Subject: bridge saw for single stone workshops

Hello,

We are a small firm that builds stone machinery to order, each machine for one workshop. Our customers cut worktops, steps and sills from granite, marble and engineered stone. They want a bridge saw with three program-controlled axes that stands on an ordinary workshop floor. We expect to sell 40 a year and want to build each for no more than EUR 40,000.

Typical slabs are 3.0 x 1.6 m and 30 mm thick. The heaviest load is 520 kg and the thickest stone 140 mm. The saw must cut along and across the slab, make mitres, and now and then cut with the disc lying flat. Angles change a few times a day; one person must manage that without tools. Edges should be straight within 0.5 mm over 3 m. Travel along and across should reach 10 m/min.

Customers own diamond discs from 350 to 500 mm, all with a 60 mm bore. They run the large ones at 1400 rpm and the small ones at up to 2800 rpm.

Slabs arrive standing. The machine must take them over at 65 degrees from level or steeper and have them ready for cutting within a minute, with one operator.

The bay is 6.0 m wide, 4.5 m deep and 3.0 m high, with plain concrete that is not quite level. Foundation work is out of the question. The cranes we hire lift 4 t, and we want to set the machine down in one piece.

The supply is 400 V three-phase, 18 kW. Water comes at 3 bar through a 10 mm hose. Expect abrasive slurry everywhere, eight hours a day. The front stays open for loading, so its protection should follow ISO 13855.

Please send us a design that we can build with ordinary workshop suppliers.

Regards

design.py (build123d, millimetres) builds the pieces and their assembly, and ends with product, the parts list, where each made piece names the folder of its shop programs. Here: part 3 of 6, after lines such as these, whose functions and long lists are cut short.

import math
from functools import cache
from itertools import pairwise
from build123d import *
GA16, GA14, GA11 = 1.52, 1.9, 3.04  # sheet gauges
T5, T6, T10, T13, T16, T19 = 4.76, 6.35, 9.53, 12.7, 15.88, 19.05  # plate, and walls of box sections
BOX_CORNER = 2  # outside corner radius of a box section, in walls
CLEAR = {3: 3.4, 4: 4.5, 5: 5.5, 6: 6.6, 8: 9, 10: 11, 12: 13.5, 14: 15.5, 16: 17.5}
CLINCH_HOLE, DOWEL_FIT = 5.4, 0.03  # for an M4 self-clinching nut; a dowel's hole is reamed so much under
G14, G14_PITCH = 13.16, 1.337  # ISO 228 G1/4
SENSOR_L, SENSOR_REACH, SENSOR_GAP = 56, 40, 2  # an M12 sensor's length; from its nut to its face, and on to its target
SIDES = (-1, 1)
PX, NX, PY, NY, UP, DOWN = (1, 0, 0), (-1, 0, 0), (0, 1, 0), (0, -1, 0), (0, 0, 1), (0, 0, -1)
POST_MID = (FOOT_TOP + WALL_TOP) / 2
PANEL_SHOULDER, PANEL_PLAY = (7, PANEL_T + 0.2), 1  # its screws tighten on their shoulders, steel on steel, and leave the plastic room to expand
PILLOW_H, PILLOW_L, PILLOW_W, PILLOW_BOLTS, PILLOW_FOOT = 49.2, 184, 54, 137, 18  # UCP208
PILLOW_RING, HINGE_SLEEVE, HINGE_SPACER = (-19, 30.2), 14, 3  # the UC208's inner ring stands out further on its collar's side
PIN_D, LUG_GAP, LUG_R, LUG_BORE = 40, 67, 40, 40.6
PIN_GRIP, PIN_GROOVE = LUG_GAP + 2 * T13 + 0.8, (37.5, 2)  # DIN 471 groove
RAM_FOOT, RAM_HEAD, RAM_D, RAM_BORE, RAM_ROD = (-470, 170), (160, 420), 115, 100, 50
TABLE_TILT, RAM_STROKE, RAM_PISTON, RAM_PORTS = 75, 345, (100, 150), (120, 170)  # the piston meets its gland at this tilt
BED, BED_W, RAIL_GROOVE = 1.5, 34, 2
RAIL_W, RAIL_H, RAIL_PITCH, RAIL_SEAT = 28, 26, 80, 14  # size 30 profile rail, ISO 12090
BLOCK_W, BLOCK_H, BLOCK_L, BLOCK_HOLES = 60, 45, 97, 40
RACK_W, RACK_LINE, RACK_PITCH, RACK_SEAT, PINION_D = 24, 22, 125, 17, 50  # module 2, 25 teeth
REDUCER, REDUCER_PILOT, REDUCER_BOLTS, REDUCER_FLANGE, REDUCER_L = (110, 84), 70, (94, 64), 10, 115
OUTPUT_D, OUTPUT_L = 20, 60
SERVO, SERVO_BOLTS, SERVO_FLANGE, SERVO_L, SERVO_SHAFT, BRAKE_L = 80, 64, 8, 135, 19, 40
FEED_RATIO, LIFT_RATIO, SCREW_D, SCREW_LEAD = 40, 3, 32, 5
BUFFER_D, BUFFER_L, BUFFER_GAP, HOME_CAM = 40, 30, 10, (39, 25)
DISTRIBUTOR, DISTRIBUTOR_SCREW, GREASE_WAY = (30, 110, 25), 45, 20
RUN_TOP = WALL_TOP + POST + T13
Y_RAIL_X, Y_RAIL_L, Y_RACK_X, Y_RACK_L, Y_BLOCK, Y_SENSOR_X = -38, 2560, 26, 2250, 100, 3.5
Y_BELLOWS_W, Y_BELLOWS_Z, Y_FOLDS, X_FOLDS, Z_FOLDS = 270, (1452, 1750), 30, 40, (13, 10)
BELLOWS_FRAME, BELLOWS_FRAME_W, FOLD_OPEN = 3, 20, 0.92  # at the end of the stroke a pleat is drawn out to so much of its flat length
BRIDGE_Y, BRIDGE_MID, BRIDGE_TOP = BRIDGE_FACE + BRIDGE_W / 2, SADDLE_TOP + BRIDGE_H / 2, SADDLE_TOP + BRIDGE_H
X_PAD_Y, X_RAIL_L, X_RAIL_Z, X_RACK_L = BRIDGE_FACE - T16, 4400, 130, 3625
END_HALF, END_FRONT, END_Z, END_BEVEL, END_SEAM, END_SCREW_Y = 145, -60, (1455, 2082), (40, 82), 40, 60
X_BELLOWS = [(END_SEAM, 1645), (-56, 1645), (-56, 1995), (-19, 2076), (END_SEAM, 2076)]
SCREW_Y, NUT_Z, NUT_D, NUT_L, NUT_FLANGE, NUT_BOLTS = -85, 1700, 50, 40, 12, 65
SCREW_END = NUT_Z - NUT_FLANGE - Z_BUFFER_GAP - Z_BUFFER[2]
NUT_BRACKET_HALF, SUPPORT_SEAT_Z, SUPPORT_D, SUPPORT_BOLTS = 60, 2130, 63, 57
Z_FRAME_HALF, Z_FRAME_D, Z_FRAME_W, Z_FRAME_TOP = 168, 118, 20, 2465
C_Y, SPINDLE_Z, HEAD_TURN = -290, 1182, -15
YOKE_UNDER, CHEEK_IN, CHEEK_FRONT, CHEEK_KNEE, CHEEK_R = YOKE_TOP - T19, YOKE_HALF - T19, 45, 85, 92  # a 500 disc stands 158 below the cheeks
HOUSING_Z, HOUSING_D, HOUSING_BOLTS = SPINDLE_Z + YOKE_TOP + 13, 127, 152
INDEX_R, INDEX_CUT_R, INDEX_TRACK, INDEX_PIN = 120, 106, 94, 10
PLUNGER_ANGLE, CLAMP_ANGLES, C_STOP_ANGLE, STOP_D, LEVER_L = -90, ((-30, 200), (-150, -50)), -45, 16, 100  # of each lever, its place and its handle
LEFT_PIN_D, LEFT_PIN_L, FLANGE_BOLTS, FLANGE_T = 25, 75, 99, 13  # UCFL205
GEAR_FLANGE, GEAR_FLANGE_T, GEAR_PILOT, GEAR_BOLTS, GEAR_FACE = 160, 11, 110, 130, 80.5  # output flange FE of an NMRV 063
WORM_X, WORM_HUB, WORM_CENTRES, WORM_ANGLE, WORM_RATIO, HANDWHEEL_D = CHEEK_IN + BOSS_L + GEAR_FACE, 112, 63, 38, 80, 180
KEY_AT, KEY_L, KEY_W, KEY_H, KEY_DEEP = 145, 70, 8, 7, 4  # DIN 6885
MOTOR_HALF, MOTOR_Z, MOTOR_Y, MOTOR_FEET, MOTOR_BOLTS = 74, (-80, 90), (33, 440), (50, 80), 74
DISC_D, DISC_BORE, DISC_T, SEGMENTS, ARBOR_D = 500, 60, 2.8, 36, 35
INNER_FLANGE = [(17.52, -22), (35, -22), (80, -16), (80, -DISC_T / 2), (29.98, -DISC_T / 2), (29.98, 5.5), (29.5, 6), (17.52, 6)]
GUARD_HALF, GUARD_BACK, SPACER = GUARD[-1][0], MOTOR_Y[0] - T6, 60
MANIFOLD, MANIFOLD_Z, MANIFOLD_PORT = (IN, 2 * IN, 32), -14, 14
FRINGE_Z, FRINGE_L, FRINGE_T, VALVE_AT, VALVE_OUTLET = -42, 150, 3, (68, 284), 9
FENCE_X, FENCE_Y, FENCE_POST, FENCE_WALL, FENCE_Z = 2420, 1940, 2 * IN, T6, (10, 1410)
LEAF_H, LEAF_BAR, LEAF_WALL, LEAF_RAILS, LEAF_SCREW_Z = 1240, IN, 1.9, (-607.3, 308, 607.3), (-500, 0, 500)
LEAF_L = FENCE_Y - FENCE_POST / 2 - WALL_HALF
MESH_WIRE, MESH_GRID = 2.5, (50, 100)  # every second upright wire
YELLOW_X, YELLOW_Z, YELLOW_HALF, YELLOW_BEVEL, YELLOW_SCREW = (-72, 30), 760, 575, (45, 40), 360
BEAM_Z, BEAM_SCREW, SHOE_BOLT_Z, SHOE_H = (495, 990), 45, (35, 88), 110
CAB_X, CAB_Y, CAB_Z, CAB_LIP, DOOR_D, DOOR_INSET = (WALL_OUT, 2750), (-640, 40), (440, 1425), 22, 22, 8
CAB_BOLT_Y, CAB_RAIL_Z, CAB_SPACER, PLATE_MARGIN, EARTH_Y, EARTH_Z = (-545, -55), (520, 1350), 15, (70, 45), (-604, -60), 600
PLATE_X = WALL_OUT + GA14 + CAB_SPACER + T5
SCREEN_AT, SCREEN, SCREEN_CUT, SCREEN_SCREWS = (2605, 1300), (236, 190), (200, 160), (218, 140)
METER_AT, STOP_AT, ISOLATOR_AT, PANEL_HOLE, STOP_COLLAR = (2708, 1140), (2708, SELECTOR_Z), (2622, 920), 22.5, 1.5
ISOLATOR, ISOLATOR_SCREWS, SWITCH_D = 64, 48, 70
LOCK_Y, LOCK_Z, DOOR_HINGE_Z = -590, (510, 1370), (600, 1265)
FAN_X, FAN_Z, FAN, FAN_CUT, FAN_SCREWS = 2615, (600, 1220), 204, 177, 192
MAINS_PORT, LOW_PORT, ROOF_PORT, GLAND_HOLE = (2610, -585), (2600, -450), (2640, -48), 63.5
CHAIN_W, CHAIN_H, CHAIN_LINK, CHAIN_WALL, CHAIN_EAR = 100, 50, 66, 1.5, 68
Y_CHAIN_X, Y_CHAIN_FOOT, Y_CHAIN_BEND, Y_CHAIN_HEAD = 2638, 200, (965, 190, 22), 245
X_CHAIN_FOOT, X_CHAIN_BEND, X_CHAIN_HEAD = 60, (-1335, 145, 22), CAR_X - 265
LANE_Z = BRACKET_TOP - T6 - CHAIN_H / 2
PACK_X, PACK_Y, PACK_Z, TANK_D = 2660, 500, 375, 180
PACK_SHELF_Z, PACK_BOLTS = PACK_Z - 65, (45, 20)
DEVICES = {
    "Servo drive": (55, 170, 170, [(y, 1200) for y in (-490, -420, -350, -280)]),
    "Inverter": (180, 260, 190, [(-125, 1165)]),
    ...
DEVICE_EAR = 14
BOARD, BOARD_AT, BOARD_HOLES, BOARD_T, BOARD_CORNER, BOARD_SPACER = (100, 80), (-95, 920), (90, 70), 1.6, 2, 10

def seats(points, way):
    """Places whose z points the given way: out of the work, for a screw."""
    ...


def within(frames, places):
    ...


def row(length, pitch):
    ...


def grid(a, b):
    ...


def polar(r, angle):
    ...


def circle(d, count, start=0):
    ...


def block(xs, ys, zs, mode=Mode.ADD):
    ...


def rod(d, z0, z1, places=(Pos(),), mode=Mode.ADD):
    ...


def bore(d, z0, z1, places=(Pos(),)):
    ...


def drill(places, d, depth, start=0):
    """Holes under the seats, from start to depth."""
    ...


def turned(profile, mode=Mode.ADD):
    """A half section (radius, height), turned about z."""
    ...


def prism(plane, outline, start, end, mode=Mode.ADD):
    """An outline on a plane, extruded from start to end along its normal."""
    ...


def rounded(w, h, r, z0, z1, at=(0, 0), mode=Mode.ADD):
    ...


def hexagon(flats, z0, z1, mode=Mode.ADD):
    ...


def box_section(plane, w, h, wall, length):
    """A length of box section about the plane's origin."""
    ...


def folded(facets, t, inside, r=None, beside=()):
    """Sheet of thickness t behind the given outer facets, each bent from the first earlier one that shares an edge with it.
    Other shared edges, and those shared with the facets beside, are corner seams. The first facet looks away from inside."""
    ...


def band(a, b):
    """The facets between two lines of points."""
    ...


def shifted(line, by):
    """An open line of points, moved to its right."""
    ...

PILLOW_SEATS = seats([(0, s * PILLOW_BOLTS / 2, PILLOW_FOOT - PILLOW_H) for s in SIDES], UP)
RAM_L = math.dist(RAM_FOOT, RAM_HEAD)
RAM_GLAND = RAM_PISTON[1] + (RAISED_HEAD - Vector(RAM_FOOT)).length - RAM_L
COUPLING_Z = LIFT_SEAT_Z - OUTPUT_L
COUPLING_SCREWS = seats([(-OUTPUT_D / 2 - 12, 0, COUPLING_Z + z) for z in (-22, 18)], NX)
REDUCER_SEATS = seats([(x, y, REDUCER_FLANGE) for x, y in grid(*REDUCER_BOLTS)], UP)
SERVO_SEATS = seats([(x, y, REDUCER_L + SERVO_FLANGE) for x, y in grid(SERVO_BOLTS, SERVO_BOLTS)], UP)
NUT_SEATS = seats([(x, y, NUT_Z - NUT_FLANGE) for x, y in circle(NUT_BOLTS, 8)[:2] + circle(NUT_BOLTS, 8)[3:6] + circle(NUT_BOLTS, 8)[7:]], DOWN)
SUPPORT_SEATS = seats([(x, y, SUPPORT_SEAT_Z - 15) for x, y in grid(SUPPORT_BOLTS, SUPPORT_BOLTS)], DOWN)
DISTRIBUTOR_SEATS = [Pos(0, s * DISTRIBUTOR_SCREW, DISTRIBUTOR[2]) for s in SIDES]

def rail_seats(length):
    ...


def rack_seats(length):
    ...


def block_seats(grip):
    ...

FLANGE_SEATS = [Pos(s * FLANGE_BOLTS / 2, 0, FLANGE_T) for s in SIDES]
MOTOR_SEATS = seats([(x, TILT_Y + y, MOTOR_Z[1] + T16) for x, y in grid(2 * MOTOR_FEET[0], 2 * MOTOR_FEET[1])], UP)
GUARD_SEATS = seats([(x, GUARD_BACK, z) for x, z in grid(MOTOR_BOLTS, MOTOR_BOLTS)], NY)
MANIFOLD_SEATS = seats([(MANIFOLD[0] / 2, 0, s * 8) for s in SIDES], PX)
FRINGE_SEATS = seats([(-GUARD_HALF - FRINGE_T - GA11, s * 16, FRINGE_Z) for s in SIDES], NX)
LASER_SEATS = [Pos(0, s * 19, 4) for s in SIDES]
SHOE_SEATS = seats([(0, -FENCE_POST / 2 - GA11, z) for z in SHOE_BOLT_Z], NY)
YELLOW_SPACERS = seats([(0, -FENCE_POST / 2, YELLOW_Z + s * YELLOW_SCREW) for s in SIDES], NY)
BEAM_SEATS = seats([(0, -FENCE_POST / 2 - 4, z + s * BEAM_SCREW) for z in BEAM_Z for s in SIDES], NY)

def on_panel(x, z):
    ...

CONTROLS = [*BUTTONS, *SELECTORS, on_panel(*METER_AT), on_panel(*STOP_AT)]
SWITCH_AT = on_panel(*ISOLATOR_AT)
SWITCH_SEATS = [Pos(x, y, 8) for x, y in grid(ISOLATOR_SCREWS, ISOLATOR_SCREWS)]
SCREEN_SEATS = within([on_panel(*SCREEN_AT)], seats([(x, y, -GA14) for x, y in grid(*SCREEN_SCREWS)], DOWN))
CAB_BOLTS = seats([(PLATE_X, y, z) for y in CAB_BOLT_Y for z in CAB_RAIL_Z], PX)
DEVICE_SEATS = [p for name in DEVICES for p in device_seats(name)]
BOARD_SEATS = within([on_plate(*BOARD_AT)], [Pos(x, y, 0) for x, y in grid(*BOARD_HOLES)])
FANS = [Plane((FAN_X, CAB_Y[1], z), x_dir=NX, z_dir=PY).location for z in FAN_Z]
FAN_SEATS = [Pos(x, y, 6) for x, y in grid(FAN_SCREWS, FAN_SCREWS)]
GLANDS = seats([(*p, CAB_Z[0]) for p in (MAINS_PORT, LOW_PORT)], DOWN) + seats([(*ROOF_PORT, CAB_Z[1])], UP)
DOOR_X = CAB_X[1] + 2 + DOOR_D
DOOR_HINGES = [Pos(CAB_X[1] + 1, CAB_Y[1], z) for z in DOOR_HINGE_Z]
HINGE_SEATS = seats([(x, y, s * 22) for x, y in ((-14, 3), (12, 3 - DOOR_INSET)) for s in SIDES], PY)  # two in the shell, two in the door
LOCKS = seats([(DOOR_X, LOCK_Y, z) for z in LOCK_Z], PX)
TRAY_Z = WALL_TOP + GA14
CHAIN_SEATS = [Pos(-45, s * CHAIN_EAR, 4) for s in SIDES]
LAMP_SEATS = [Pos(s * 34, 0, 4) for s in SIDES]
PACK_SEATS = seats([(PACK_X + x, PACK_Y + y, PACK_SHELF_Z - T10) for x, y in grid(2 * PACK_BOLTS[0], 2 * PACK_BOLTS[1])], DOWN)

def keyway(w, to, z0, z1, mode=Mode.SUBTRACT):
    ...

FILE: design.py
def make_fringe():
    """Rubber fingers that catch the spray behind the disc."""
    top, hem = FRINGE_Z + 12, FRINGE_Z - FRINGE_L
    with BuildPart() as p:
        prism(Plane.YZ, [(-30, top), (-62, hem), (72, hem), (34, top)], -GUARD_HALF - FRINGE_T, -GUARD_HALF)
        for k in range(1, 6):
            y, root = -62 + k * 134 / 6, -36 + k * 78 / 6
            prism(Plane.YZ, [(y - 2, hem), (y + 2, hem), (root + 1, FRINGE_Z - 30), (root - 1, FRINGE_Z - 30)], -GUARD_HALF - FRINGE_T, -GUARD_HALF, Mode.SUBTRACT)
        drill(FRINGE_SEATS, CLEAR[4], GA11 + FRINGE_T)
    return p.part


def make_fringe_strip():
    with BuildPart() as p:
        block((-GUARD_HALF - FRINGE_T - GA11, -GUARD_HALF - FRINGE_T), (-28, 28), (FRINGE_Z - 10, FRINGE_Z + 10))
        drill(FRINGE_SEATS, CLEAR[4], GA11)
    return p.part


def make_manifold():
    """Two G1/4 passages, from hose tails to nozzles."""
    with BuildPart() as p:
        Box(*MANIFOLD)
        bore(G14, -MANIFOLD[2], MANIFOLD[2], [Pos(0, s * MANIFOLD_PORT) for s in SIDES])
        drill(MANIFOLD_SEATS, CLEAR[4], MANIFOLD[0])
    return p.part


# ================================================================ fences
def fence_post():
    low, top = FENCE_Z
    box_section(Plane.XY.offset((low + top) / 2), FENCE_POST, FENCE_POST, FENCE_WALL, top - low)
    drill(seats([(0, FENCE_POST / 2, POST_MID + z) for z in LEAF_SCREW_Z], PY), 6, FENCE_WALL)
    drill(SHOE_SEATS, 6, GA11 + FENCE_WALL)


def make_rear_post():
    with BuildPart() as p:
        fence_post()
    return p.part


def make_front_post():
    with BuildPart() as p:
        fence_post()
        drill(YELLOW_SPACERS, 6, FENCE_WALL)
        drill(BEAM_SEATS, 4, 4 + FENCE_WALL)
    return p.part


def make_leaf_stile():
    with BuildPart() as p:
        box_section(Plane.XY, LEAF_BAR, LEAF_BAR, LEAF_WALL, LEAF_H)
        drill(seats([(0, LEAF_BAR / 2, z) for z in LEAF_SCREW_Z], PY), CLEAR[6], LEAF_WALL)
        drill(seats([(0, -LEAF_BAR / 2, z) for z in LEAF_SCREW_Z], NY), 12, LEAF_WALL)  # for the screws' heads
    return p.part


def make_leaf_rail():
    with BuildPart() as p:
        box_section(Plane.YZ, LEAF_BAR, LEAF_BAR, LEAF_WALL, LEAF_L - 2 * LEAF_BAR)
        drill(seats([(0, 0, -LEAF_BAR / 2)], DOWN), 7, LEAF_WALL)  # vent
    return p.part


def make_post_shoe():
    x, y = FENCE_POST / 2 + 4, -FENCE_POST / 2 - GA11
    web = [(-x, y, GA11), (x, y, GA11), (x, y, SHOE_H), (-x, y, SHOE_H)]
    wing = lambda s: [(s * x, y, GA11), (s * (x + 50), y + 35, GA11), (s * (x + 15), y + 10.5, SHOE_H), (s * x, y, SHOE_H)]
    sole = [(-x, y, GA11), (x, y, GA11), (x, y - 45, GA11), (-x, y - 45, GA11)]
    with BuildPart() as p:
        add(folded([web, sole, wing(-1), wing(1)], GA11, (0, 0, 50)))
        drill(SHOE_SEATS, CLEAR[6], GA11)
        drill([Pos(0, y - 28, GA11)], CLEAR[10], GA11)  # for a floor anchor
    return p.part


def make_yellow_cover():
    """Shields the light beams' heads; open toward the other post."""
    (x0, x1), y, h, (dy, dz) = YELLOW_X, -FENCE_POST / 2 - SPACER - GA16, YELLOW_HALF, YELLOW_BEVEL
    line = lambda x: [(x, y + dy, -h - dz), (x, y, -h), (x, y, h), (x, y + dy, h + dz)]
    low, front, high = band(line(x0), line(x1))
    side = [*line(x1), (x1, y + SPACER, h + dz), (x1, y + SPACER, -h - dz)]
    with BuildPart() as p:
        add(folded([front, low, high, side], GA16, (0, 0, 0)))
        drill(seats([(0, y, s * YELLOW_SCREW) for s in SIDES], NY), CLEAR[6], GA16)
    return p.part


# ================================================================ cabinet
CAB_INSIDE = (sum(CAB_X) / 2, sum(CAB_Y) / 2, sum(CAB_Z) / 2)


def make_cabinet_shell():
    (x0, x1), (y0, y1) = CAB_X, CAB_Y
    line = lambda z: [(x1, y0 + CAB_LIP, z), (x1, y0, z), (x0, y0, z), (x0, y1, z), (x1, y1, z), (x1, y1 - CAB_LIP, z)]
    facets = band(line(CAB_Z[0] + GA14), line(CAB_Z[1] - GA14))
    with BuildPart() as p:
        add(folded([facets[k] for k in (2, 1, 3, 0, 4)], GA14, CAB_INSIDE))
        drill(CONTROLS, PANEL_HOLE, GA14)  # IEC 60947-5-1
        with Locations(on_panel(*SCREEN_AT)):
            Box(*SCREEN_CUT, 10, mode=Mode.SUBTRACT)
        drill(SCREEN_SEATS, CLEAR[4], GA14)
        drill([SWITCH_AT], 12, GA14)
        drill(within([SWITCH_AT], SWITCH_SEATS), CLEAR[4], 8 + GA14)
        with Locations(*FANS):
            Box(FAN_CUT, FAN_CUT, 10, mode=Mode.SUBTRACT)
        drill(within(FANS, FAN_SEATS), CLINCH_HOLE, 6 + GA14)
        drill(within(DOOR_HINGES, HINGE_SEATS[:2]), CLINCH_HOLE, 3 + GA14)
        drill(CAB_BOLTS, CLEAR[8], PLATE_X - x0)
    return p.part


def cabinet_end(z, inward):
    (x0, x1), (y0, y1) = CAB_X, CAB_Y
    lip = [(x1, y, h) for y, h in ((y0 + CAB_LIP + 1, z), (y1 - CAB_LIP - 1, z), (y1 - CAB_LIP - 1, z + inward * CAB_LIP), (y0 + CAB_LIP + 1, z + inward * CAB_LIP))]
    return folded([[(x0, y0, z), (x1, y0, z), (x1, y1, z), (x0, y1, z)], lip], GA14, CAB_INSIDE)


def make_cabinet_roof():
    with BuildPart() as p:
        add(cabinet_end(CAB_Z[1], -1))
        drill(GLANDS[2:], GLAND_HOLE, GA14)
    return p.part


def make_cabinet_floor():
    with BuildPart() as p:
        add(cabinet_end(CAB_Z[0], 1))
        drill(GLANDS[:2], GLAND_HOLE, GA14)
    return p.part

def make_cabinet_door():
    (y0, y1), (z0, z1) = [(low + DOOR_INSET, high - DOOR_INSET) for low, high in (CAB_Y, CAB_Z)]
    ring = lambda x: [(x, y0, z0), (x, y1, z0), (x, y1, z1), (x, y0, z1), (x, y0, z0)]
    with BuildPart() as p:
        add(folded([ring(DOOR_X)[:4], *band(ring(DOOR_X), ring(DOOR_X - DOOR_D))], GA14, CAB_INSIDE))
        drill(LOCKS, CLEAR[12], GA14)
        drill(within(DOOR_HINGES, HINGE_SEATS[2:]), CLINCH_HOLE, 3 + GA14)
    return p.part


def make_lock_tab():
    with BuildPart() as p:
        block((-T10, 0), (CAB_Y[0] + 6 - LOCK_Y, 15), (-15, 15))
        bore(8, -T10, 0, [Plane.YZ.location])
    return p.part


def make_earth_boss():
    """Its face is left bare."""
    with BuildPart() as p:
        rounded(30, 30, 5, 0, T10)
        bore(6, 0, T10)
    return p.part


def make_mounting_plate():
    with BuildPart() as p:
        block((PLATE_X - T5, PLATE_X), (CAB_Y[0] + PLATE_MARGIN[0], CAB_Y[1] - PLATE_MARGIN[0]), (CAB_Z[0] + PLATE_MARGIN[1], CAB_Z[1] - PLATE_MARGIN[1]))
        drill(CAB_BOLTS, CLEAR[8], T5)
        drill(DEVICE_SEATS, 4, 4 + T5)
        drill(BOARD_SEATS, 3, T5)
    return p.part


def make_interface_board():
    """Switches brake and valves for the PLC."""
    with BuildPart() as p:
        rounded(*BOARD, BOARD_CORNER, 0, BOARD_T)
        bore(3.2, 0, BOARD_T, [Pos(*h) for h in grid(*BOARD_HOLES)])
    return p.part


# ================================================================ standard parts
CAP_HEAD = {3: (5.5, 2.5), 4: (7, 3), 5: (8.5, 4), 6: (10, 5), 8: (13, 6), 10: (16, 8)}  # diameter, key
BUTTON_HEAD = {4: (7.6, 2.2, 2.5), 5: (9.5, 2.75, 3), 6: (10.5, 3.3, 4), 8: (14, 4.4, 5)}  # diameter, height, key
HEX_HEAD = {6: (10, 4), 8: (13, 5.3), 10: (16, 6.4), 14: (21, 8.8), 16: (24, 10), 20: (30, 12.5)}  # flats, height
SERRATED = {4: (8, 0.5), 5: (10, 0.6), 6: (11, 0.7), 8: (15, 0.8)}  # lock washers to DIN 6798 A, pressed flat: diameter, thickness
SHOULDER_HEAD, SHOULDER_THREAD = (12, 2.7), 6


@cache
def make_cap_screw(m, length):
    with BuildPart() as p:
        rod(m, -length, 0)
        rod(CAP_HEAD[m][0], 0, m)
        hexagon(CAP_HEAD[m][1], 0.45 * m, m, Mode.SUBTRACT)
    return p.part


@cache
def make_button_screw(m, length):
    d, h, key = BUTTON_HEAD[m]
    with BuildPart() as p:
        turned([(0, -length), (m / 2, -length), (m / 2, 0), (d / 2, 0), (d / 2, 0.2 * h), (0.4 * d, 0.65 * h), (0.25 * d, h), (0, h)])
        hexagon(key, 0.35 * h, h, Mode.SUBTRACT)
    return p.part


@cache
def make_locked_screw(make_screw, m, length):
    """For sheet, where a screw stretches too little to stay tight: a serrated lock washer is captive under its head. The serrations are left off."""
    screw, (d, t) = make_screw(m, length), SERRATED[m]
    with BuildPart() as p:
        with Locations((0, 0, t)):
            add(screw)
        rod(d, 0, t)
    return p.part


def make_shoulder_screw():
    (d, neck), (head, h) = PANEL_SHOULDER, SHOULDER_HEAD
    with BuildPart() as p:
        rod(5, -SHOULDER_THREAD, 0)
        rod(d, 0, neck)
        rod(head, neck, neck + h)
        fillet(edges().group_by(Axis.Z)[-1], h / 2)
        hexagon(BUTTON_HEAD[5][2], neck, neck + h, Mode.SUBTRACT)
    return p.part


@cache
def make_sunk_screw(m, length):
    with BuildPart() as p:
        turned([(0, -length), (m / 2, -length), (m / 2, -0.62 * m), (1.12 * m, 0), (0, 0)])
        hexagon(BUTTON_HEAD[m][2], -0.4 * m, 0, Mode.SUBTRACT)
    return p.part


@cache
def make_hex_bolt(m, length):
    with BuildPart() as p:
        rod(m, -length, 0)
        hexagon(HEX_HEAD[m][0], 0, HEX_HEAD[m][1])
    return p.part


@cache
def make_nut(m, flats, height):
    with BuildPart() as p:
        hexagon(flats, 0, height)
        bore(m, 0, height)
    return p.part


@cache
def make_ring(inside, outside, height):
    with BuildPart() as p:
        rod(outside, 0, height)
        bore(inside, 0, height)
    return p.part


def make_o_ring(inside, cord):
    with BuildPart() as p:
        Torus((inside + cord) / 2, cord / 2)
    return p.part


@cache
def make_stud(d, z0, z1):
    with BuildPart() as p:
        rod(d, z0, z1)
    return p.part


@cache
def make_spacer(m, flats, length, stud):
    """Hexagon pillar, male and female."""
    with BuildPart() as p:
        hexagon(flats, 0, length)
        rod(m, -stud, 0)
        bore(m, length - min(2.5 * m, length - 2), length)
    return p.part


def make_slotted_nut(m, outside, height):
    """DIN 981."""
    with BuildPart() as p:
        rod(outside, 0, height)
        bore(m, 0, height)
        with PolarLocations(outside / 2, 4):
            Box(5, 6, 4 * height, mode=Mode.SUBTRACT)
    return p.part


def make_clinch_nut():
    with BuildPart() as p:
        turned([(2, -0.9), (CLINCH_HOLE / 2, -0.9), (CLINCH_HOLE / 2, 0), (3.95, 0), (3.95, 2), (2, 2)])
    return p.part


def make_edge_strip(w, h, t):
    """A rubber channel that lines a notch in sheet."""
    with BuildPart() as p:
        block((-w / 2, w / 2), (0, h), (0, t))
        for zs in ((-2, 0), (t, t + 2)):
            block((-w / 2 - 6, w / 2 + 6), (-6, h), zs)
        block((2 - w / 2, w / 2 - 2), (2, h), (-2, t + 2), Mode.SUBTRACT)
    return p.part


def make_circlip():
    """DIN 471, 40."""
    with BuildPart() as p:
        rod(48, 0, 1.75)
        bore(PIN_GROOVE[0], 0, 1.75)
        block((0, 30), (-2, 2), (0, 1.75), Mode.SUBTRACT)
    return p.part


def make_key():
    with BuildPart() as p:
        with BuildSketch():
            SlotOverall(KEY_L, KEY_W)
        extrude(amount=KEY_H)
    return p.part


@cache
def make_star_knob():
    with BuildPart() as p:
        rod(6, -12, 0)
        rod(14, 0, 12)
        rod(34, 12, 24)
        bore(12, 12, 24, [Pos(*h) for h in circle(40, 6)])
    return p.part


# ================================================================ bought guides and drives
def rail_section(play):
    half = [(RAIL_W / 2 + play, 0), (RAIL_W / 2 + play, 8), (10 + play, 12), (10 + play, 16), (RAIL_W / 2 + play, 20), (RAIL_W / 2 + play, RAIL_H + play)]
    return half + [(-y, z) for y, z in half[::-1]]


def make_rail(length):
    with BuildPart() as p:
        prism(Plane.YZ, rail_section(0), -length / 2, length / 2)
        drill(rail_seats(length), CLEAR[8], RAIL_SEAT)
        bore(14, 0, RAIL_H, rail_seats(length))
    return p.part


def make_rail_bed(length):
    with BuildPart() as p:
        block((-length / 2, length / 2), (-BED_W / 2, BED_W / 2), (-BED, 0))
        drill(rail_seats(length), CLEAR[8], RAIL_SEAT + BED)
    return p.part


def make_block_bed():
    with BuildPart() as p:
        block((-35, 35), (-BLOCK_W / 2, BLOCK_W / 2), (BLOCK_H, BLOCK_H + BED))
        drill(block_seats(BED), CLEAR[8], BED)
    return p.part


@cache
def make_ball_block():
    with BuildPart() as p:
        block((-35, 35), (-BLOCK_W / 2, BLOCK_W / 2), (6, BLOCK_H))
        block((-BLOCK_L / 2, BLOCK_L / 2), (1 - BLOCK_W / 2, BLOCK_W / 2 - 1), (6, BLOCK_H - 2))
        prism(Plane.YZ, rail_section(0.04), -BLOCK_L, BLOCK_L, Mode.SUBTRACT)
        drill(block_seats(0), 8, 14)
    return p.part


def make_rack(length):
    """Drawn up to its pitch line, which lies on the +y side, without teeth."""
    with BuildPart() as p:
        block((-length / 2, length / 2), (-RACK_LINE / 2, RACK_LINE / 2), (0, RACK_W))
        drill(rack_seats(length), CLEAR[6], RACK_SEAT)
        bore(11, 0, RACK_W, rack_seats(length))
    return p.part


PINION_Z = (2 - BED - BLOCK_H - T19, RACK_W - BED - BLOCK_H - T19, -T19 - 5)
PINION_SCREW = seats([(0, -OUTPUT_D / 2 - 8, PINION_Z[1] + 8)], NY)


@cache
def make_pinion():
    """Drawn to its pitch circle, without teeth."""
    with BuildPart() as p:
        rod(PINION_D - 0.4, *PINION_Z[:2])
        rod(38, *PINION_Z[1:])
        bore(OUTPUT_D, PINION_Z[0], 0)
        keyway(6, 12.8, PINION_Z[0], 0)
        drill(PINION_SCREW, 6, 10, -2)
    return p.part


@cache
def make_reducer_case():
    with BuildPart() as p:
        rod(REDUCER_PILOT, -4, 0)
        rounded(*REDUCER, 6, 0, REDUCER_FLANGE)
        rod(78, REDUCER_FLANGE, REDUCER_L - 20)
        rounded(SERVO, SERVO, 8, REDUCER_L - 20, REDUCER_L)
        bore(OUTPUT_D + 0.1, -4, 20)
        bore(60.2, 20, 70)
        bore(32.2, 70, REDUCER_L)
        bore(47.1, 84, 96)
        bore(REDUCER_PILOT + 0.04, REDUCER_L - 4, REDUCER_L)
        drill(REDUCER_SEATS, CLEAR[6], REDUCER_FLANGE)
        drill(SERVO_SEATS, 5, SERVO_FLANGE + 16)
    return p.part


@cache
def make_reducer_output():
    """Planet carrier and keyed shaft."""
    with BuildPart() as p:
        rod(OUTPUT_D, -OUTPUT_L, 20.1)
        rod(60, 20.1, 69.5)
        keyway(6, 12.5, 2 - OUTPUT_L, -26, Mode.ADD)
    return p.part


@cache
def make_reducer_input():
    """Sun shaft and its bearing, with a keyed bore for the motor."""
    with BuildPart() as p:
        rod(32, 70, REDUCER_L - 6)
        rod(47, 84.05, 95.95)
        bore(SERVO_SHAFT + 0.02, REDUCER_L - 36, REDUCER_L)
        keyway(6, 12.3, REDUCER_L - 36, REDUCER_L)
    return p.part


@cache
def make_servo_case(length):
    with BuildPart() as p:
        rod(REDUCER_PILOT, -3, 0)
        rounded(SERVO, SERVO, 8, 0, length - 25)
        with Locations(*[(x, y, length) for x, y in grid(SERVO, SERVO)]):
            Box(29, 29, 2 * (length - SERVO_FLANGE), mode=Mode.SUBTRACT)
        rod(68, length - 25, length)  # encoder
        block((30, SERVO / 2 + 18), (-12, 12), (length - 65, length - 40))  # power socket
        block((25, SERVO / 2 + 12), (-9, 9), (length - 20, length - 4))  # encoder socket
        bore(SERVO_SHAFT + 0.1, -3, length - 12)
        bore(44, 20, SERVO_L - 45)
        drill([Pos(0, 0, -REDUCER_L) * s for s in SERVO_SEATS], CLEAR[5], SERVO_FLANGE)
    return p.part


@cache
def make_servo_rotor():
    with BuildPart() as p:
        rod(SERVO_SHAFT, -35, SERVO_L - 15)
        rod(43, 20.1, SERVO_L - 45.1)
        keyway(6, 12, -33, -8, Mode.ADD)
    return p.part


SUPPORT_Z = (SUPPORT_SEAT_Z - 17, SUPPORT_SEAT_Z + 32)
SCREW_TIP = seats([(0, 0, SCREW_END)], DOWN)[0]


def make_ball_screw():
    with BuildPart() as p:
        rod(SCREW_D, SCREW_END, SUPPORT_Z[0])
        rod(25, SUPPORT_Z[0], SUPPORT_Z[1] + 22)
        rod(OUTPUT_D, SUPPORT_Z[1] + 22, COUPLING_Z - 4)
        keyway(6, 12.1, COUPLING_Z - 36, COUPLING_Z - 6, Mode.ADD)
        drill([SCREW_TIP], 10, 25)
    return p.part


def make_ball_nut():
    """DIN 69051 flange."""
    with BuildPart() as p:
        rod(80, NUT_Z - NUT_FLANGE, NUT_Z)
        block((-40, 40), (-31, 31), (NUT_Z - NUT_FLANGE, NUT_Z), Mode.INTERSECT)
        rod(NUT_D, NUT_Z, NUT_Z + NUT_L)
        bore(SCREW_D + 0.1, NUT_Z - NUT_FLANGE, NUT_Z + NUT_L)
        drill(NUT_SEATS, CLEAR[8], NUT_FLANGE)
    return p.part


def make_support_case():
    """FK25, with paired angular-contact bearings."""
    with BuildPart() as p:
        rounded(79, 79, 8, SUPPORT_SEAT_Z - 15, SUPPORT_SEAT_Z)
        rod(SUPPORT_D, SUPPORT_SEAT_Z, SUPPORT_Z[1] - 2)
        bore(36.1, *SUPPORT_Z)
        bore(44.1, SUPPORT_Z[0] + 10, SUPPORT_Z[1] - 10)
        drill(SUPPORT_SEATS, CLEAR[8], 15)
    return p.part


def make_support_ring():
    with BuildPart() as p:
        rod(36, *SUPPORT_Z)
        rod(44, SUPPORT_Z[0] + 10.05, SUPPORT_Z[1] - 10.05)
        bore(25, *SUPPORT_Z)
    return p.part


def make_coupling():
    """Two hubs and the spider between them are drawn as one."""
    with BuildPart() as p:
        rod(48, COUPLING_Z - 37, COUPLING_Z - 10)
        rod(45, COUPLING_Z - 10, COUPLING_Z + 6)
        rod(48, COUPLING_Z + 6, COUPLING_Z + 33)
        bore(OUTPUT_D, COUPLING_Z - 37, COUPLING_Z + 33)
        keyway(6, 12.8, COUPLING_Z - 37, COUPLING_Z + 33)
        drill(COUPLING_SCREWS, 6, 14, -3)
    return p.part


@cache
def make_buffer():
    with BuildPart() as p:
        turned([(0, -10), (4, -10), (4, 0), (BUFFER_D / 2, 0), (BUFFER_D / 2, BUFFER_L - 8), (14, BUFFER_L), (0, BUFFER_L)])
    return p.part


@cache
def make_sensor(reach=SENSOR_REACH):
    with BuildPart() as p:
        rod(12, -reach, SENSOR_L - reach)
        hexagon(17, 0, 4)
    return p.part


def nipple(z):
    """DIN 71412."""
    turned([(0, z), (3.5, z), (3.5, z + 3), (2, z + 6), (3.25, z + 8), (2, z + 10.5), (0, z + 10.5)])


def make_grease_nipple():
    with BuildPart() as p:
        rod(6, -5.5, 0)
        nipple(0)
    return p.part


def make_distributor():
    w, h, t = DISTRIBUTOR
    with BuildPart() as p:
        block((-w / 2, w / 2), (-h / 2, h / 2), (0, t))
        nipple(t)
        drill(DISTRIBUTOR_SEATS, CLEAR[5], t)
    return p.part


def bellows(plane, line, length, stretch, folds, shoes=()):
    """Pleats along the plane's normal, inside the line, between two end frames; they are deep enough for the stretch. Every sixth rides on the rail by its shoes.
    The cloth is 0.4 thick, but drawn thicker."""
    section = lambda a, b: shifted(line, a) + shifted(line, b)[::-1]
    step = (length - 2 * BELLOWS_FRAME) / (2 * folds)
    depth = 2 + math.ceil(math.sqrt(((length + stretch - 2 * BELLOWS_FRAME) / (2 * folds * FOLD_OPEN)) ** 2 - step**2))
    wires = [Wire.make_polygon([plane.from_local_coords((u, v, BELLOWS_FRAME + k * step)) for u, v in section(*(((depth - 1.5, depth) if k % 2 else (0.5, 2))))]) for k in range(2 * folds + 1)]
    add(Solid.make_loft(wires, ruled=True))
    for start in (0, length - BELLOWS_FRAME):
        prism(plane, section(0, BELLOWS_FRAME_W), start, start + BELLOWS_FRAME)
    for shoe in shoes:
        for k in range(6, folds - 3, 6):
            prism(plane, shoe, *[BELLOWS_FRAME + 2 * k * step + s * 0.5 for s in SIDES])


def make_runway_bellows(length, stretch):
    w, (low, top), sole = Y_BELLOWS_W / 2, Y_BELLOWS_Z, RUN_TOP + BED + RAIL_H + 0.3
    shoes = [[(x - 10, sole), (x + 10, sole), (x + 10, top - 2.2), (x - 10, top - 2.2)] for x in (Y_RAIL_X, -Y_RAIL_X)]
    with BuildPart() as p:
        bellows(Plane.XZ, [(-w, low), (-w, top), (w, top), (w, low)], length, stretch, Y_FOLDS, shoes)
    return p.part


def make_bridge_bellows(length, stretch):
    waist, flank, top = X_PAD_Y - BED - 14, BRIDGE_MID + X_RAIL_Z + RAIL_W / 2 + 0.3, X_BELLOWS[-1][1] - 2.2
    shoe = [(waist + y, z) for y, z in ((-10, top), (-10, flank), (-3, flank), (-1.5, flank - 3), (1.5, flank - 3), (3, flank), (10, flank), (10, top))]  # hooks in the upper rail's groove
    with BuildPart() as p:
        bellows(Plane.YZ, X_BELLOWS, length, stretch, X_FOLDS, [shoe])
    return p.part


def make_slide_bellows(length, stretch, folds):
    x, y = Z_FRAME_HALF - 2, Z_FRAME_D - 1
    with BuildPart() as p:
        bellows(Plane.XY, [(-x, 4), (-x, y), (x, y), (x, 4)], length, stretch, folds)
    return p.part


def chain_path(foot, bend, head):
    """From the fixed end along the floor, round the bend and up to the moving end; the bend lies at +x."""
    x, r, rise = bend
    with BuildLine() as path:
        floor = Line(foot, (x, foot[1]))
        arc = JernArc(floor @ 1, (1, 0), r, 180 - rise)
        arch = Spline(arc @ 1, (head[0] + CHAIN_LINK, head[1]), tangents=[arc % 1, (-1, 0)])
        Line(arch @ 1, head)
    return path.wire()


Y_CHAIN = chain_path((Y_CHAIN_FOOT, TRAY_Z + CHAIN_H / 2), Y_CHAIN_BEND, (Y_CHAIN_HEAD, END_Z[1] - CHAIN_H / 2))
X_CHAIN = chain_path((-X_CHAIN_FOOT, BRIDGE_TOP + CHAIN_H / 2), (-X_CHAIN_BEND[0], *X_CHAIN_BEND[1:]), (-X_CHAIN_HEAD, LANE_Z))
Y_CHAIN_AT, X_CHAIN_AT = Plane.YZ.offset(Y_CHAIN_X).location, Plane((0, BRIDGE_Y, 0), x_dir=NX, z_dir=PY).location


def make_chain(path):
    """Inner and outer side links, and two crossbars to each link. They are about 6 thick and hinged, but drawn as one thin skin that bends."""
    count = round(path.length / CHAIN_LINK) // 2 * 2 + 1
    pins = [path @ (k / count) for k in range(count + 1)]
    links = [Pos((a + b) / 2) * Rot(0, 0, math.degrees(math.atan2(b.Y - a.Y, b.X - a.X))) for a, b in pairwise(pins)]
    half = CHAIN_W / 2
    plates = [Solid.extrude(SlotCenterToCenter(path.length / count, CHAIN_H - 0.6 - k).face(), (0, 0, CHAIN_WALL)) for k in (0, 1)]
    bar = Solid.make_box(22, CHAIN_WALL, CHAIN_W - 3.2 * CHAIN_WALL, Plane((-11, -CHAIN_WALL / 2, 1.6 * CHAIN_WALL - half)))
    sides = [plates[k % 2].moved(link * Pos(0, 0, s * (half - CHAIN_WALL * (0.9 if k % 2 else 1.5)) - CHAIN_WALL / 2)) for k, link in enumerate(links) for s in SIDES]
    bars = [bar.moved(link * Pos(0, s * (CHAIN_H / 2 - 4))) for link in links for s in SIDES]
    with BuildPart() as p:
        add(sides[0].fuse(*sides[1:], *bars), clean=False)
        bore(12, -half, half, [Pos(pins[0]), Pos(pins[-1])])
    return p.part


@cache
def make_chain_end():
    with BuildPart() as p:
        block((-58, -30), (-CHAIN_EAR - 9, CHAIN_EAR + 9), (0, 4))
        for s in SIDES:
            block((-58, 12), (s * (CHAIN_W / 2 - 0.5), s * (CHAIN_W / 2 + 3)), (0, CHAIN_H - 8))
            rod(12.04, CHAIN_W / 2 - 4, CHAIN_W / 2, seats([(0, 0, CHAIN_H / 2)], (0, s, 0)))
        drill(CHAIN_SEATS, CLEAR[5], 4)
    return p.part


# ================================================================ bought parts of the table
@cache
def make_pillow_block():
    with BuildPart() as p:
        block((-PILLOW_W / 2, PILLOW_W / 2), (-PILLOW_L / 2, PILLOW_L / 2), (-PILLOW_H, PILLOW_FOOT - PILLOW_H))
        rod(96, -17, 17, [Plane.YZ.location])
        bore(56.1, -PILLOW_W, PILLOW_W, [Plane.YZ.location])
        bore(68.1, -9, 9, [Plane.YZ.location])
        drill(PILLOW_SEATS, CLEAR[14], PILLOW_FOOT)  # slots
    return p.part


@cache
def make_pillow_ring():
    with BuildPart() as p:
        rod(56, *PILLOW_RING, [Plane.YZ.location])
        rod(68, -8.95, 8.95, [Plane.YZ.location])
        bore(PIN_D, -PILLOW_W, PILLOW_W, [Plane.YZ.location])
    return p.part


def ram_eye(z):
    rod(80, 0.4 - LUG_GAP / 2, LUG_GAP / 2 - 0.4, [Pos(0, 0, z) * Plane.YZ.location])
    bore(PIN_D + 0.04, -LUG_GAP, LUG_GAP, [Pos(0, 0, z) * Plane.YZ.location])


def make_ram_barrel():
    """Both hoses go to a double counterbalance valve on the barrel, G3/8, and a steel pipe leads on to the rod's end."""
    pipe, port = RAM_D / 2 + 20, RAM_GLAND - 15
    with BuildPart() as p:
        rod(RAM_D, 58, RAM_GLAND + 60)
        block((-24, 24), (-28, 28), (25, 60))
        ram_eye(0)
        block((RAM_D / 2 - 8, RAM_D / 2 + 40), (-20, 20), (RAM_PORTS[0] - 30, RAM_PORTS[1] + 30))
        rod(12, RAM_PORTS[1] + 30, port, [Pos(pipe, 0)])
        rod(28, RAM_D / 2 - 5, pipe + 12, seats([(0, 0, port)], PX))
        bore(RAM_BORE, RAM_GLAND - RAM_STROKE - RAM_PISTON[1] + RAM_PISTON[0], RAM_GLAND)
        bore(RAM_ROD + 0.1, RAM_GLAND, RAM_L)
    return p.part


def make_ram_rod():
    with BuildPart() as p:
        rod(RAM_BORE - 0.1, *RAM_PISTON)
        rod(RAM_ROD, RAM_PISTON[1], RAM_L - 44)
        block((-20, 20), (-20, 20), (RAM_L - 46, RAM_L - 28))
        ram_eye(RAM_L)
    return p.part


def make_power_pack():
    """Round tank in front, valve block, motor behind."""
    along = [Pos(0, 0, 0) * Rot(-90, 0, 0)]
    with BuildPart() as p:
        rod(TANK_D, -380, -50, along)
        fillet(edges().group_by(Axis.Y)[0], 35)
        block((-65, 65), (-50, 50), (PACK_SHELF_Z - PACK_Z, 65))
        block((-25, 25), (-35, 35), (65, 125))
        rod(40, -95, 95, [Pos(0, 0, 100) * along[0]])  # valve coils
        rod(156, 50, 300, along)
        block((70, 118), (110, 210), (-45, 45))  # terminal box
        drill([Pos(-PACK_X, -PACK_Y, -PACK_Z) * s for s in PACK_SEATS], 8, T10 + 20)
    return p.part


# ================================================================ bought parts of the head
@cache
def make_bearing_cup():
    with BuildPart() as p:
        turned([(50.01, 5.5), (50.01, 23), (43, 23), (47.5, 5.5)])
    return p.part


@cache
def make_bearing_cone():
    with BuildPart() as p:
        turned([(32.5, 0), (39, 0), (39, 2), (47.45, 3), (47.45, 5.5), (43.2, 22), (32.5, 22)])
    return p.part


def make_plunger():
    """Its tapered pin seats in a hole without play."""
    reach = HOUSING_Z - T10 - SPINDLE_Z - YOKE_UNDER
    with BuildPart() as p:
        turned([(0, 0.1 - reach), (INDEX_PIN / 2 - 0.4, 0.1 - reach), (INDEX_PIN / 2 + 0.2, 1 - T19), (0, 1 - T19)])
        rod(20, -T19 + 1, 0)
        hexagon(22, 0, 10)
        turned([(0, 10), (7, 10), (7, 24), (15, 32), (15, 38), (10, 42), (0, 42)])
    return p.part


def make_lever(screw, neck):
    """Its handle lifts off a toothed hub, to be set where there is room."""
    with BuildPart() as p:
        rod(16, -screw, neck)
        rod(30, neck, neck + 50)
        rod(14, 0, LEVER_L, seats([(0, 0, neck + 42)], PX))
    return p.part


def make_flange_bearing():
    """UCFL205."""
    with BuildPart() as p:
        with BuildSketch():
            Circle(34)
            with Locations(*[(s * FLANGE_BOLTS / 2, 0) for s in SIDES]):
                Circle(15.5)
            make_hull()
        extrude(amount=FLANGE_T)
        rod(68, FLANGE_T, 27)
        bore(34.1, 0, 27)
        bore(44.1, 9, 23)
        drill(FLANGE_SEATS, 16, FLANGE_T)
    return p.part


RING_SCREW = seats([(0, LEFT_PIN_D / 2 + 5, 31)], PY)


def make_flange_ring():
    with BuildPart() as p:
        rod(34, 1.7, 35.8)
        rod(44, 9.05, 22.95)
        bore(LEFT_PIN_D, 0, 36)
        drill(RING_SCREW, 6, 7)
    return p.part


def make_gearbox_case():
    """NMRV 063 with its output flange; z is the output axis."""
    face, side = WORM_X - GEAR_FACE, WORM_X + 42
    worm = [Pos(0, WORM_CENTRES, WORM_X) * Plane.YZ.location]
    with BuildPart() as p:
        rod(GEAR_FLANGE, face, face + GEAR_FLANGE_T)
        rod(104, face + GEAR_FLANGE_T, side)
        rounded(140, 140, 22, WORM_X - 42, side)
        rod(76, -74, 74, worm)
        bore(40, WORM_X + 18, side + 1, [Pos(*h) for h in circle(172, 4)[2:]])
        rod(110, side, side + 8)  # the free side's face, with its spigot, ribs and holes
        rod(80, side + 8, side + 11)
        with Locations(Pos(0, 0, side + 2)), PolarLocations(60, 4, 45):
            Box(14, 6, 4)
        bore(6.8, side - 4, side + 8, [Pos(*h) for h in circle(95, 8, 22.5)])
        bore(8.5, side - 20, side, [Pos(x, y) for x, y in grid(108, 108)])
        bore(62, side + 5, side + 11)
        bore(GEAR_PILOT, face, face + 5)
        bore(62, face, face + 10)
        bore(45.1, face, side + 11)
        bore(101, WORM_X - 13, WORM_X + 13)
        bore(19.1, -74, 66, worm)
        bore(26.4, -26, 26, worm)
        bore(CLEAR[10], face, face + GEAR_FLANGE_T, [Pos(*h) for h in circle(GEAR_BOLTS, 4, 45)])
    return p.part


OUTPUT_END = WORM_X + WORM_HUB / 2


def make_gearbox_wheel():
    with BuildPart() as p:
        rod(45, OUTPUT_END - WORM_HUB, OUTPUT_END)
        rod(100, WORM_X - 12.9, WORM_X + 12.9)
        bore(25, 0, OUTPUT_END)
        keyway(KEY_W, 15.8, 0, OUTPUT_END)
    return p.part


def make_gearbox_worm():
    with BuildPart() as p:
        rod(19, -65, 115)
        rod(25.6, -25.9, 25.9)
        keyway(6, 12, 84, 112, Mode.ADD)
    return p.part


HANDLE_AT = (57, 115)
HANDWHEEL_SCREW = seats([(0, -9.5 - 8, 92)], NY)


def make_handwheel():
    r = HANDWHEEL_D / 2
    with BuildPart() as p:
        turned([(9.5, 82), (20, 82), (20, 102), (r - 18, 108), (r - 14, 100), (r - 4, 100), (r, 106), (r, 116), (r - 4, 122), (r - 14, 122), (r - 18, 116), (9.5, 116)])
        rod(22, 114, 195, [Pos(*polar(*HANDLE_AT))])
        keyway(6, 12.3, 82, 116)
        drill(HANDWHEEL_SCREW, 6, 10, -4)
    return p.part


def make_spindle_case():
    """A low-built finned saw motor, hung by its feet; z runs forward along the shaft."""
    (low, top), (front, rear), w = MOTOR_Z, MOTOR_Y, MOTOR_HALF
    at = (0, (low + top) / 2)
    with BuildPart() as p:
        rounded(2 * w, top - low, 14, -front - 40, -front, at)
        rounded(2 * w - 16, top - low, 8, 75 - rear, -front - 40, at)
        with Locations(*[(0, y, -(front + rear - 35) / 2) for y in range(low + 15, top - 5, 15)]):
            Box(2 * w, 4, rear - front - 115)
        rounded(2 * w, top - low, 30, -rear, 75 - rear, at)
        rounded(96, 50, 8, 15 - rear, 110 - rear, (0, top + 22))  # terminal box
        bore(45.1, 40 - rear, -front)
        bore(92, 100 - rear, -front - 60)
        bore(110, -rear, 4 - rear)
        home = Plane.XZ.location.inverse()
        drill(within([home], MOTOR_SEATS), 10, T16 + 22)
        drill(within([home], GUARD_SEATS), 8, T6 + 18)
    return p.part


def make_spindle_rotor():
    front, rear = MOTOR_Y
    with BuildPart() as p:
        rod(90, 100.1 - rear, -front - 60.1)
        rod(45, 42 - rear, INNER_FLANGE[0][1])
        rod(ARBOR_D, INNER_FLANGE[0][1], INNER_FLANGE[-1][1] - 1)
        rod(30, INNER_FLANGE[-1][1] - 1, 35)
        block((0, 20.5), (-4.99, 4.99), (INNER_FLANGE[0][1] + 2, INNER_FLANGE[-1][1] - 3))
    return p.part


def make_disc():
    with BuildPart() as p:
        rod(DISC_D - 20, -DISC_T / 2, DISC_T / 2)
        turned([(DISC_D / 2 - 10, -1.8), (DISC_D / 2, -1.8), (DISC_D / 2, 1.8), (DISC_D / 2 - 10, 1.8)])
        with PolarLocations(DISC_D / 2, SEGMENTS):
            Box(44, 3.6, 6, mode=Mode.SUBTRACT)
        bore(DISC_BORE, -2, 2)
    return p.part


def make_nozzle(points):
    """A jointed hose: G1/4 nipple, beads of 8 bore and a 6 tip."""
    path = Edge.make_spline([Vector(0, 0, -12), *points[1:]], tangents=[DOWN, (Vector(points[-1]) - Vector(points[-2])).normalized()])
    count = round(path.length / 19)
    joints = [path @ (k / count) for k in range(count + 1)]
    beads = []
    for a, b in pairwise(joints):
        length = (b - a).length
        bead = [(4, 0), (8.5, 0), (10.5, 6)] + ([(4, length + 10), (3, length + 10)] if b == joints[-1] else [(6.5, length - 4), (6.5, length + 3), (4.4, length + 3)])
        beads.append(Solid.revolve(Face(Wire.make_polygon([(r, 0, z) for r, z in bead])), 360, Axis.Z).moved(Plane(a, z_dir=b - a).location))
    with BuildPart() as p:
        turned([(3, 9), (G14 / 2, 9), (G14 / 2, 0), (9.5, 0), (9.5, -8), (7, -8), (7, -16), (3, -16)])
        add(beads, clean=False)
    return p.part


def make_hose_tail():
    with BuildPart() as p:
        turned([(3, -9), (G14 / 2, -9), (G14 / 2, 0), (4, 0), (4, 22), (4.7, 22), (3.7, 32), (3, 32)])
        hexagon(17, 0, 7)
        bore(6, -9, 32)
    return p.part


def make_water_valve(outlets, d):
    """A tail for the 10 mm hose at +y, and outlets of diameter d at -y; a union nut clamps each hose on its tail."""
    inlet, tails = seats([(0, 0, 17)], PY), seats([(x, 0, 17) for x in outlets], NY)
    with BuildPart() as p:
        rod(10, -14, 0)
        block((-15, 15), (-28, 28), (0, 32))
        for size, places in ((10.5, inlet), (d, tails)):
            rod(size, 0, 42, places)
            for place in places:
                prism(Plane(place), circle(size + 9, 6), 30, 42)
        for size, places in ((8.5, inlet), (d - 2, tails)):
            bore(size, -5, 42, places)
        rod(14, 32, 42)
        prism(Plane.XY, [(8, -6), (10, 6), (-52, 66), (-64, 54)], 42, 46)
    return p.part


def make_line_laser():
    with BuildPart() as p:
        block((-12, 12), (-25, 25), (0, 4))
        block((-12, 12), (-8, 8), (4, 12))
        rod(22, -45, 50, [Pos(0, 0, 19) * Plane.YZ.location])
        drill(LASER_SEATS, CLEAR[4], 4)
    return p.part


# ================================================================ bought parts of fences and cabinet
@cache
def make_mesh():
    """Welded wire; square wires."""
    (a, b), w, h = MESH_GRID, LEAF_L - LEAF_BAR, LEAF_H - LEAF_BAR
    across, down = round(w / a), round(h / b)
    frame = lambda y, z, wide, high: Wire.make_polygon([(0, y + i * wide / 2, z + j * high / 2) for i, j in ((-1, -1), (1, -1), (1, 1), (-1, 1))])
    cells = [frame((i + 0.5) * w / across - w / 2, (j + 0.5) * h / down - h / 2, w / across - MESH_WIRE, h / down - MESH_WIRE) for i in range(across) for j in range(down)]
    with BuildPart() as p:
        add(Solid.extrude(Face(frame(0, 0, w + MESH_WIRE, h + MESH_WIRE), cells), (MESH_WIRE, 0, 0)), clean=False)
    return p.part


def make_post_plug():
    with BuildPart() as p:
        rounded(FENCE_POST, FENCE_POST, BOX_CORNER * FENCE_WALL, 0, 4)
        rounded(FENCE_POST - 2 * FENCE_WALL + 0.06, FENCE_POST - 2 * FENCE_WALL + 0.06, FENCE_WALL + 0.5, -16, 0)
    return p.part


@cache
def make_beam_head():
    with BuildPart() as p:
        block((-16, 16), (-4, 0), (-BEAM_SCREW - 10, BEAM_SCREW + 10))
        block((-20, 20), (-42, -4), (-BEAM_SCREW + 8, BEAM_SCREW - 8))
        rod(18, -23, 23, [Pos(0, -24, 0) * Plane.YZ.location])
        drill(seats([(0, -4, s * BEAM_SCREW) for s in SIDES], NY), CLEAR[4], 4)
    return p.part


def make_earth_lug():
    with BuildPart() as p:
        rod(12, 0, 1)
        block((0, 18), (-3, 3), (0, 1))
        block((10, 20), (-3, 3), (0, 6))
        bore(6.4, 0, 1)
    return p.part


def make_signal_lamp():
    with BuildPart() as p:
        rounded(82, 56, 14, 0, 4)
        turned([(0, 4), (26, 4), (26, 105), (27, 105), (27, 140), (26, 141), (27, 142), (27, 176), (26, 177), (27, 178), (27, 208), (22, 214), (0, 214)])
        drill(LAMP_SEATS, CLEAR[4], 4)
    return p.part


def panel_barrel():
    """The M22 barrel and contact block that all panel controls share."""
    rod(22, -16, 0)
    block((-7.5, 7.5), (-7.5, 7.5), (-45, -16))


def legend():
    rounded(28, 52, 3, 0, 2, at=(0, 11))

@cache
def make_push_button():
    with BuildPart() as p:
        panel_barrel()
        legend()
        turned([(0, 2), (13.5, 2), (13.5, 10), (11, 10), (11, 13), (0, 13)])
    return p.part


@cache
def make_selector():
    with BuildPart() as p:
        panel_barrel()
        legend()
        rod(27, 2, 10)
        block((-3.5, 3.5), (-13, 13), (10, 24))
    return p.part


def make_ammeter():
    with BuildPart() as p:
        panel_barrel()
        rounded(48, 48, 3, 0, 10)
        rounded(38, 38, 2, 8.5, 10, mode=Mode.SUBTRACT)
    return p.part


def make_stop_button():
    with BuildPart() as p:
        panel_barrel()
        turned([(0, 0), (11, 0), (11, STOP_COLLAR), (14, STOP_COLLAR), (14, 20), (20, 22), (20, 30), (12, 35), (0, 36)])
    return p.part


def make_isolator_handle():
    with BuildPart() as p:
        block((-3, 3), (-3, 3), (-25, 0))
        rounded(ISOLATOR, ISOLATOR, 4, 0, 8)
        rod(36, 8, 14)
        block((-5, 5), (-22, 22), (14, 32))
        drill(SWITCH_SEATS, CLEAR[4], 8)
    return p.part


def make_main_switch():
    """Behind the panel, on the handle's square shaft."""
    with BuildPart() as p:
        rounded(ISOLATOR, ISOLATOR, 3, -GA14 - SWITCH_D, -GA14)
        block((-3.05, 3.05), (-3.05, 3.05), (-27, 0), Mode.SUBTRACT)
        drill(SWITCH_SEATS, 4, 20)
    return p.part


def make_screen():
    with BuildPart() as p:
        rounded(*SCREEN, 6, 0, 12)
        rounded(SCREEN[0] - 56, SCREEN[1] - 48, 1, 10, 12, mode=Mode.SUBTRACT)
        rounded(SCREEN_CUT[0] - 2, SCREEN_CUT[1] - 2, 4, -45, 0)
        bore(4, 0, 9, [Pos(*h) for h in grid(*SCREEN_SCREWS)])
    return p.part


def make_screen_glass():
    with BuildPart() as p:
        rounded(SCREEN[0] - 57, SCREEN[1] - 49, 1, 10, 11.5)
    return p.part


def make_device(name):
    """Switchgear with two fixing ears, and terminals above and below."""
    w, h, d, _ = DEVICES[name]
    with BuildPart() as p:
        block((-w / 2, w / 2), (-h / 2 - DEVICE_EAR, h / 2 + DEVICE_EAR), (0, 4))
        block((-w / 2, w / 2), (-h / 2, h / 2), (4, d - 14))
        block((-w / 2, w / 2), (14 - h / 2, h / 2 - 14), (d - 14, d))
        bore(5, d - 20, d - 14, [Pos(x, s * (h / 2 - 7)) for x in row(w, max(13, w // 12)) for s in SIDES])
        bore(CLEAR[4], 0, 4, [Pos(0, s * (h + DEVICE_EAR) / 2) for s in SIDES])
    return p.part


def make_filter(depth):
    """A louvred filter, with or without a fan behind it."""
    with BuildPart() as p:
        rounded(FAN, FAN, 6, 0, 6)
        rounded(FAN_CUT - 2, FAN_CUT - 2, 4, -depth, 0)
        with GridLocations(0, 14, 1, 12):
            Box(FAN_CUT - 12, 10, 2 * depth, mode=Mode.SUBTRACT)
        drill(FAN_SEATS, CLEAR[4], 6)
    return p.part


@cache
def make_gland():
    with BuildPart() as p:
        rod(63, -14, 0)
        hexagon(68, 0, 10)
        turned([(0, 10), (33, 10), (33, 24), (29, 30), (0, 30)])
        bore(54, -14, 30)
    return p.part


def make_door_seal():
    """Drawn free; the door's edge presses it in by a third."""
    (y0, y1), (z0, z1) = CAB_Y, CAB_Z
    with BuildPart() as p:
        for margin, mode in ((4, Mode.ADD), (16, Mode.SUBTRACT)):
            block((CAB_X[1], CAB_X[1] + 3), (y0 + margin, y1 - margin), (z0 + margin, z1 - margin), mode)
    return p.part


def make_door_hinge():
    with BuildPart() as p:
        block((-22, 6), (0, 3), (-35, 35))
        block((3, 6), (-DOOR_INSET, 0), (-35, 35))
        block((3, 19), (-DOOR_INSET, 3 - DOOR_INSET), (-35, 35))
        rod(12, -35, 35, [Pos(0, 7, 0)])
        drill(HINGE_SEATS, CLEAR[4], 3)
    return p.part


def make_door_lock():
    """Its shoulder seats on the tab, and so sets the seal's squeeze."""
    with BuildPart() as p:
        rod(8, -36, 0)
        rod(12, CAB_X[1] - GA14 - DOOR_X, 0)
        rod(26, 0, 5)
        block((-7, 7), (-2, 2), (2, 5), Mode.SUBTRACT)
    return p.part


# ================================================================ assembly
COPIES = {}  # name: the piece and its places


def copies(name, piece, *places):
    """The piece at each of the places, which may come singly or in lists."""
    COPIES[name] = piece, [p for group in places or [Pos()] for p in (group if isinstance(group, list) else [group])]
    return [p * piece for p in COPIES[name][1]]


def lifted(places, by):
    return [p * Pos(0, 0, by) for p in places]


if __name__ == "__main__":
    along_y, upended = Rot(0, 0, 90), Rot(180, 0, 0)
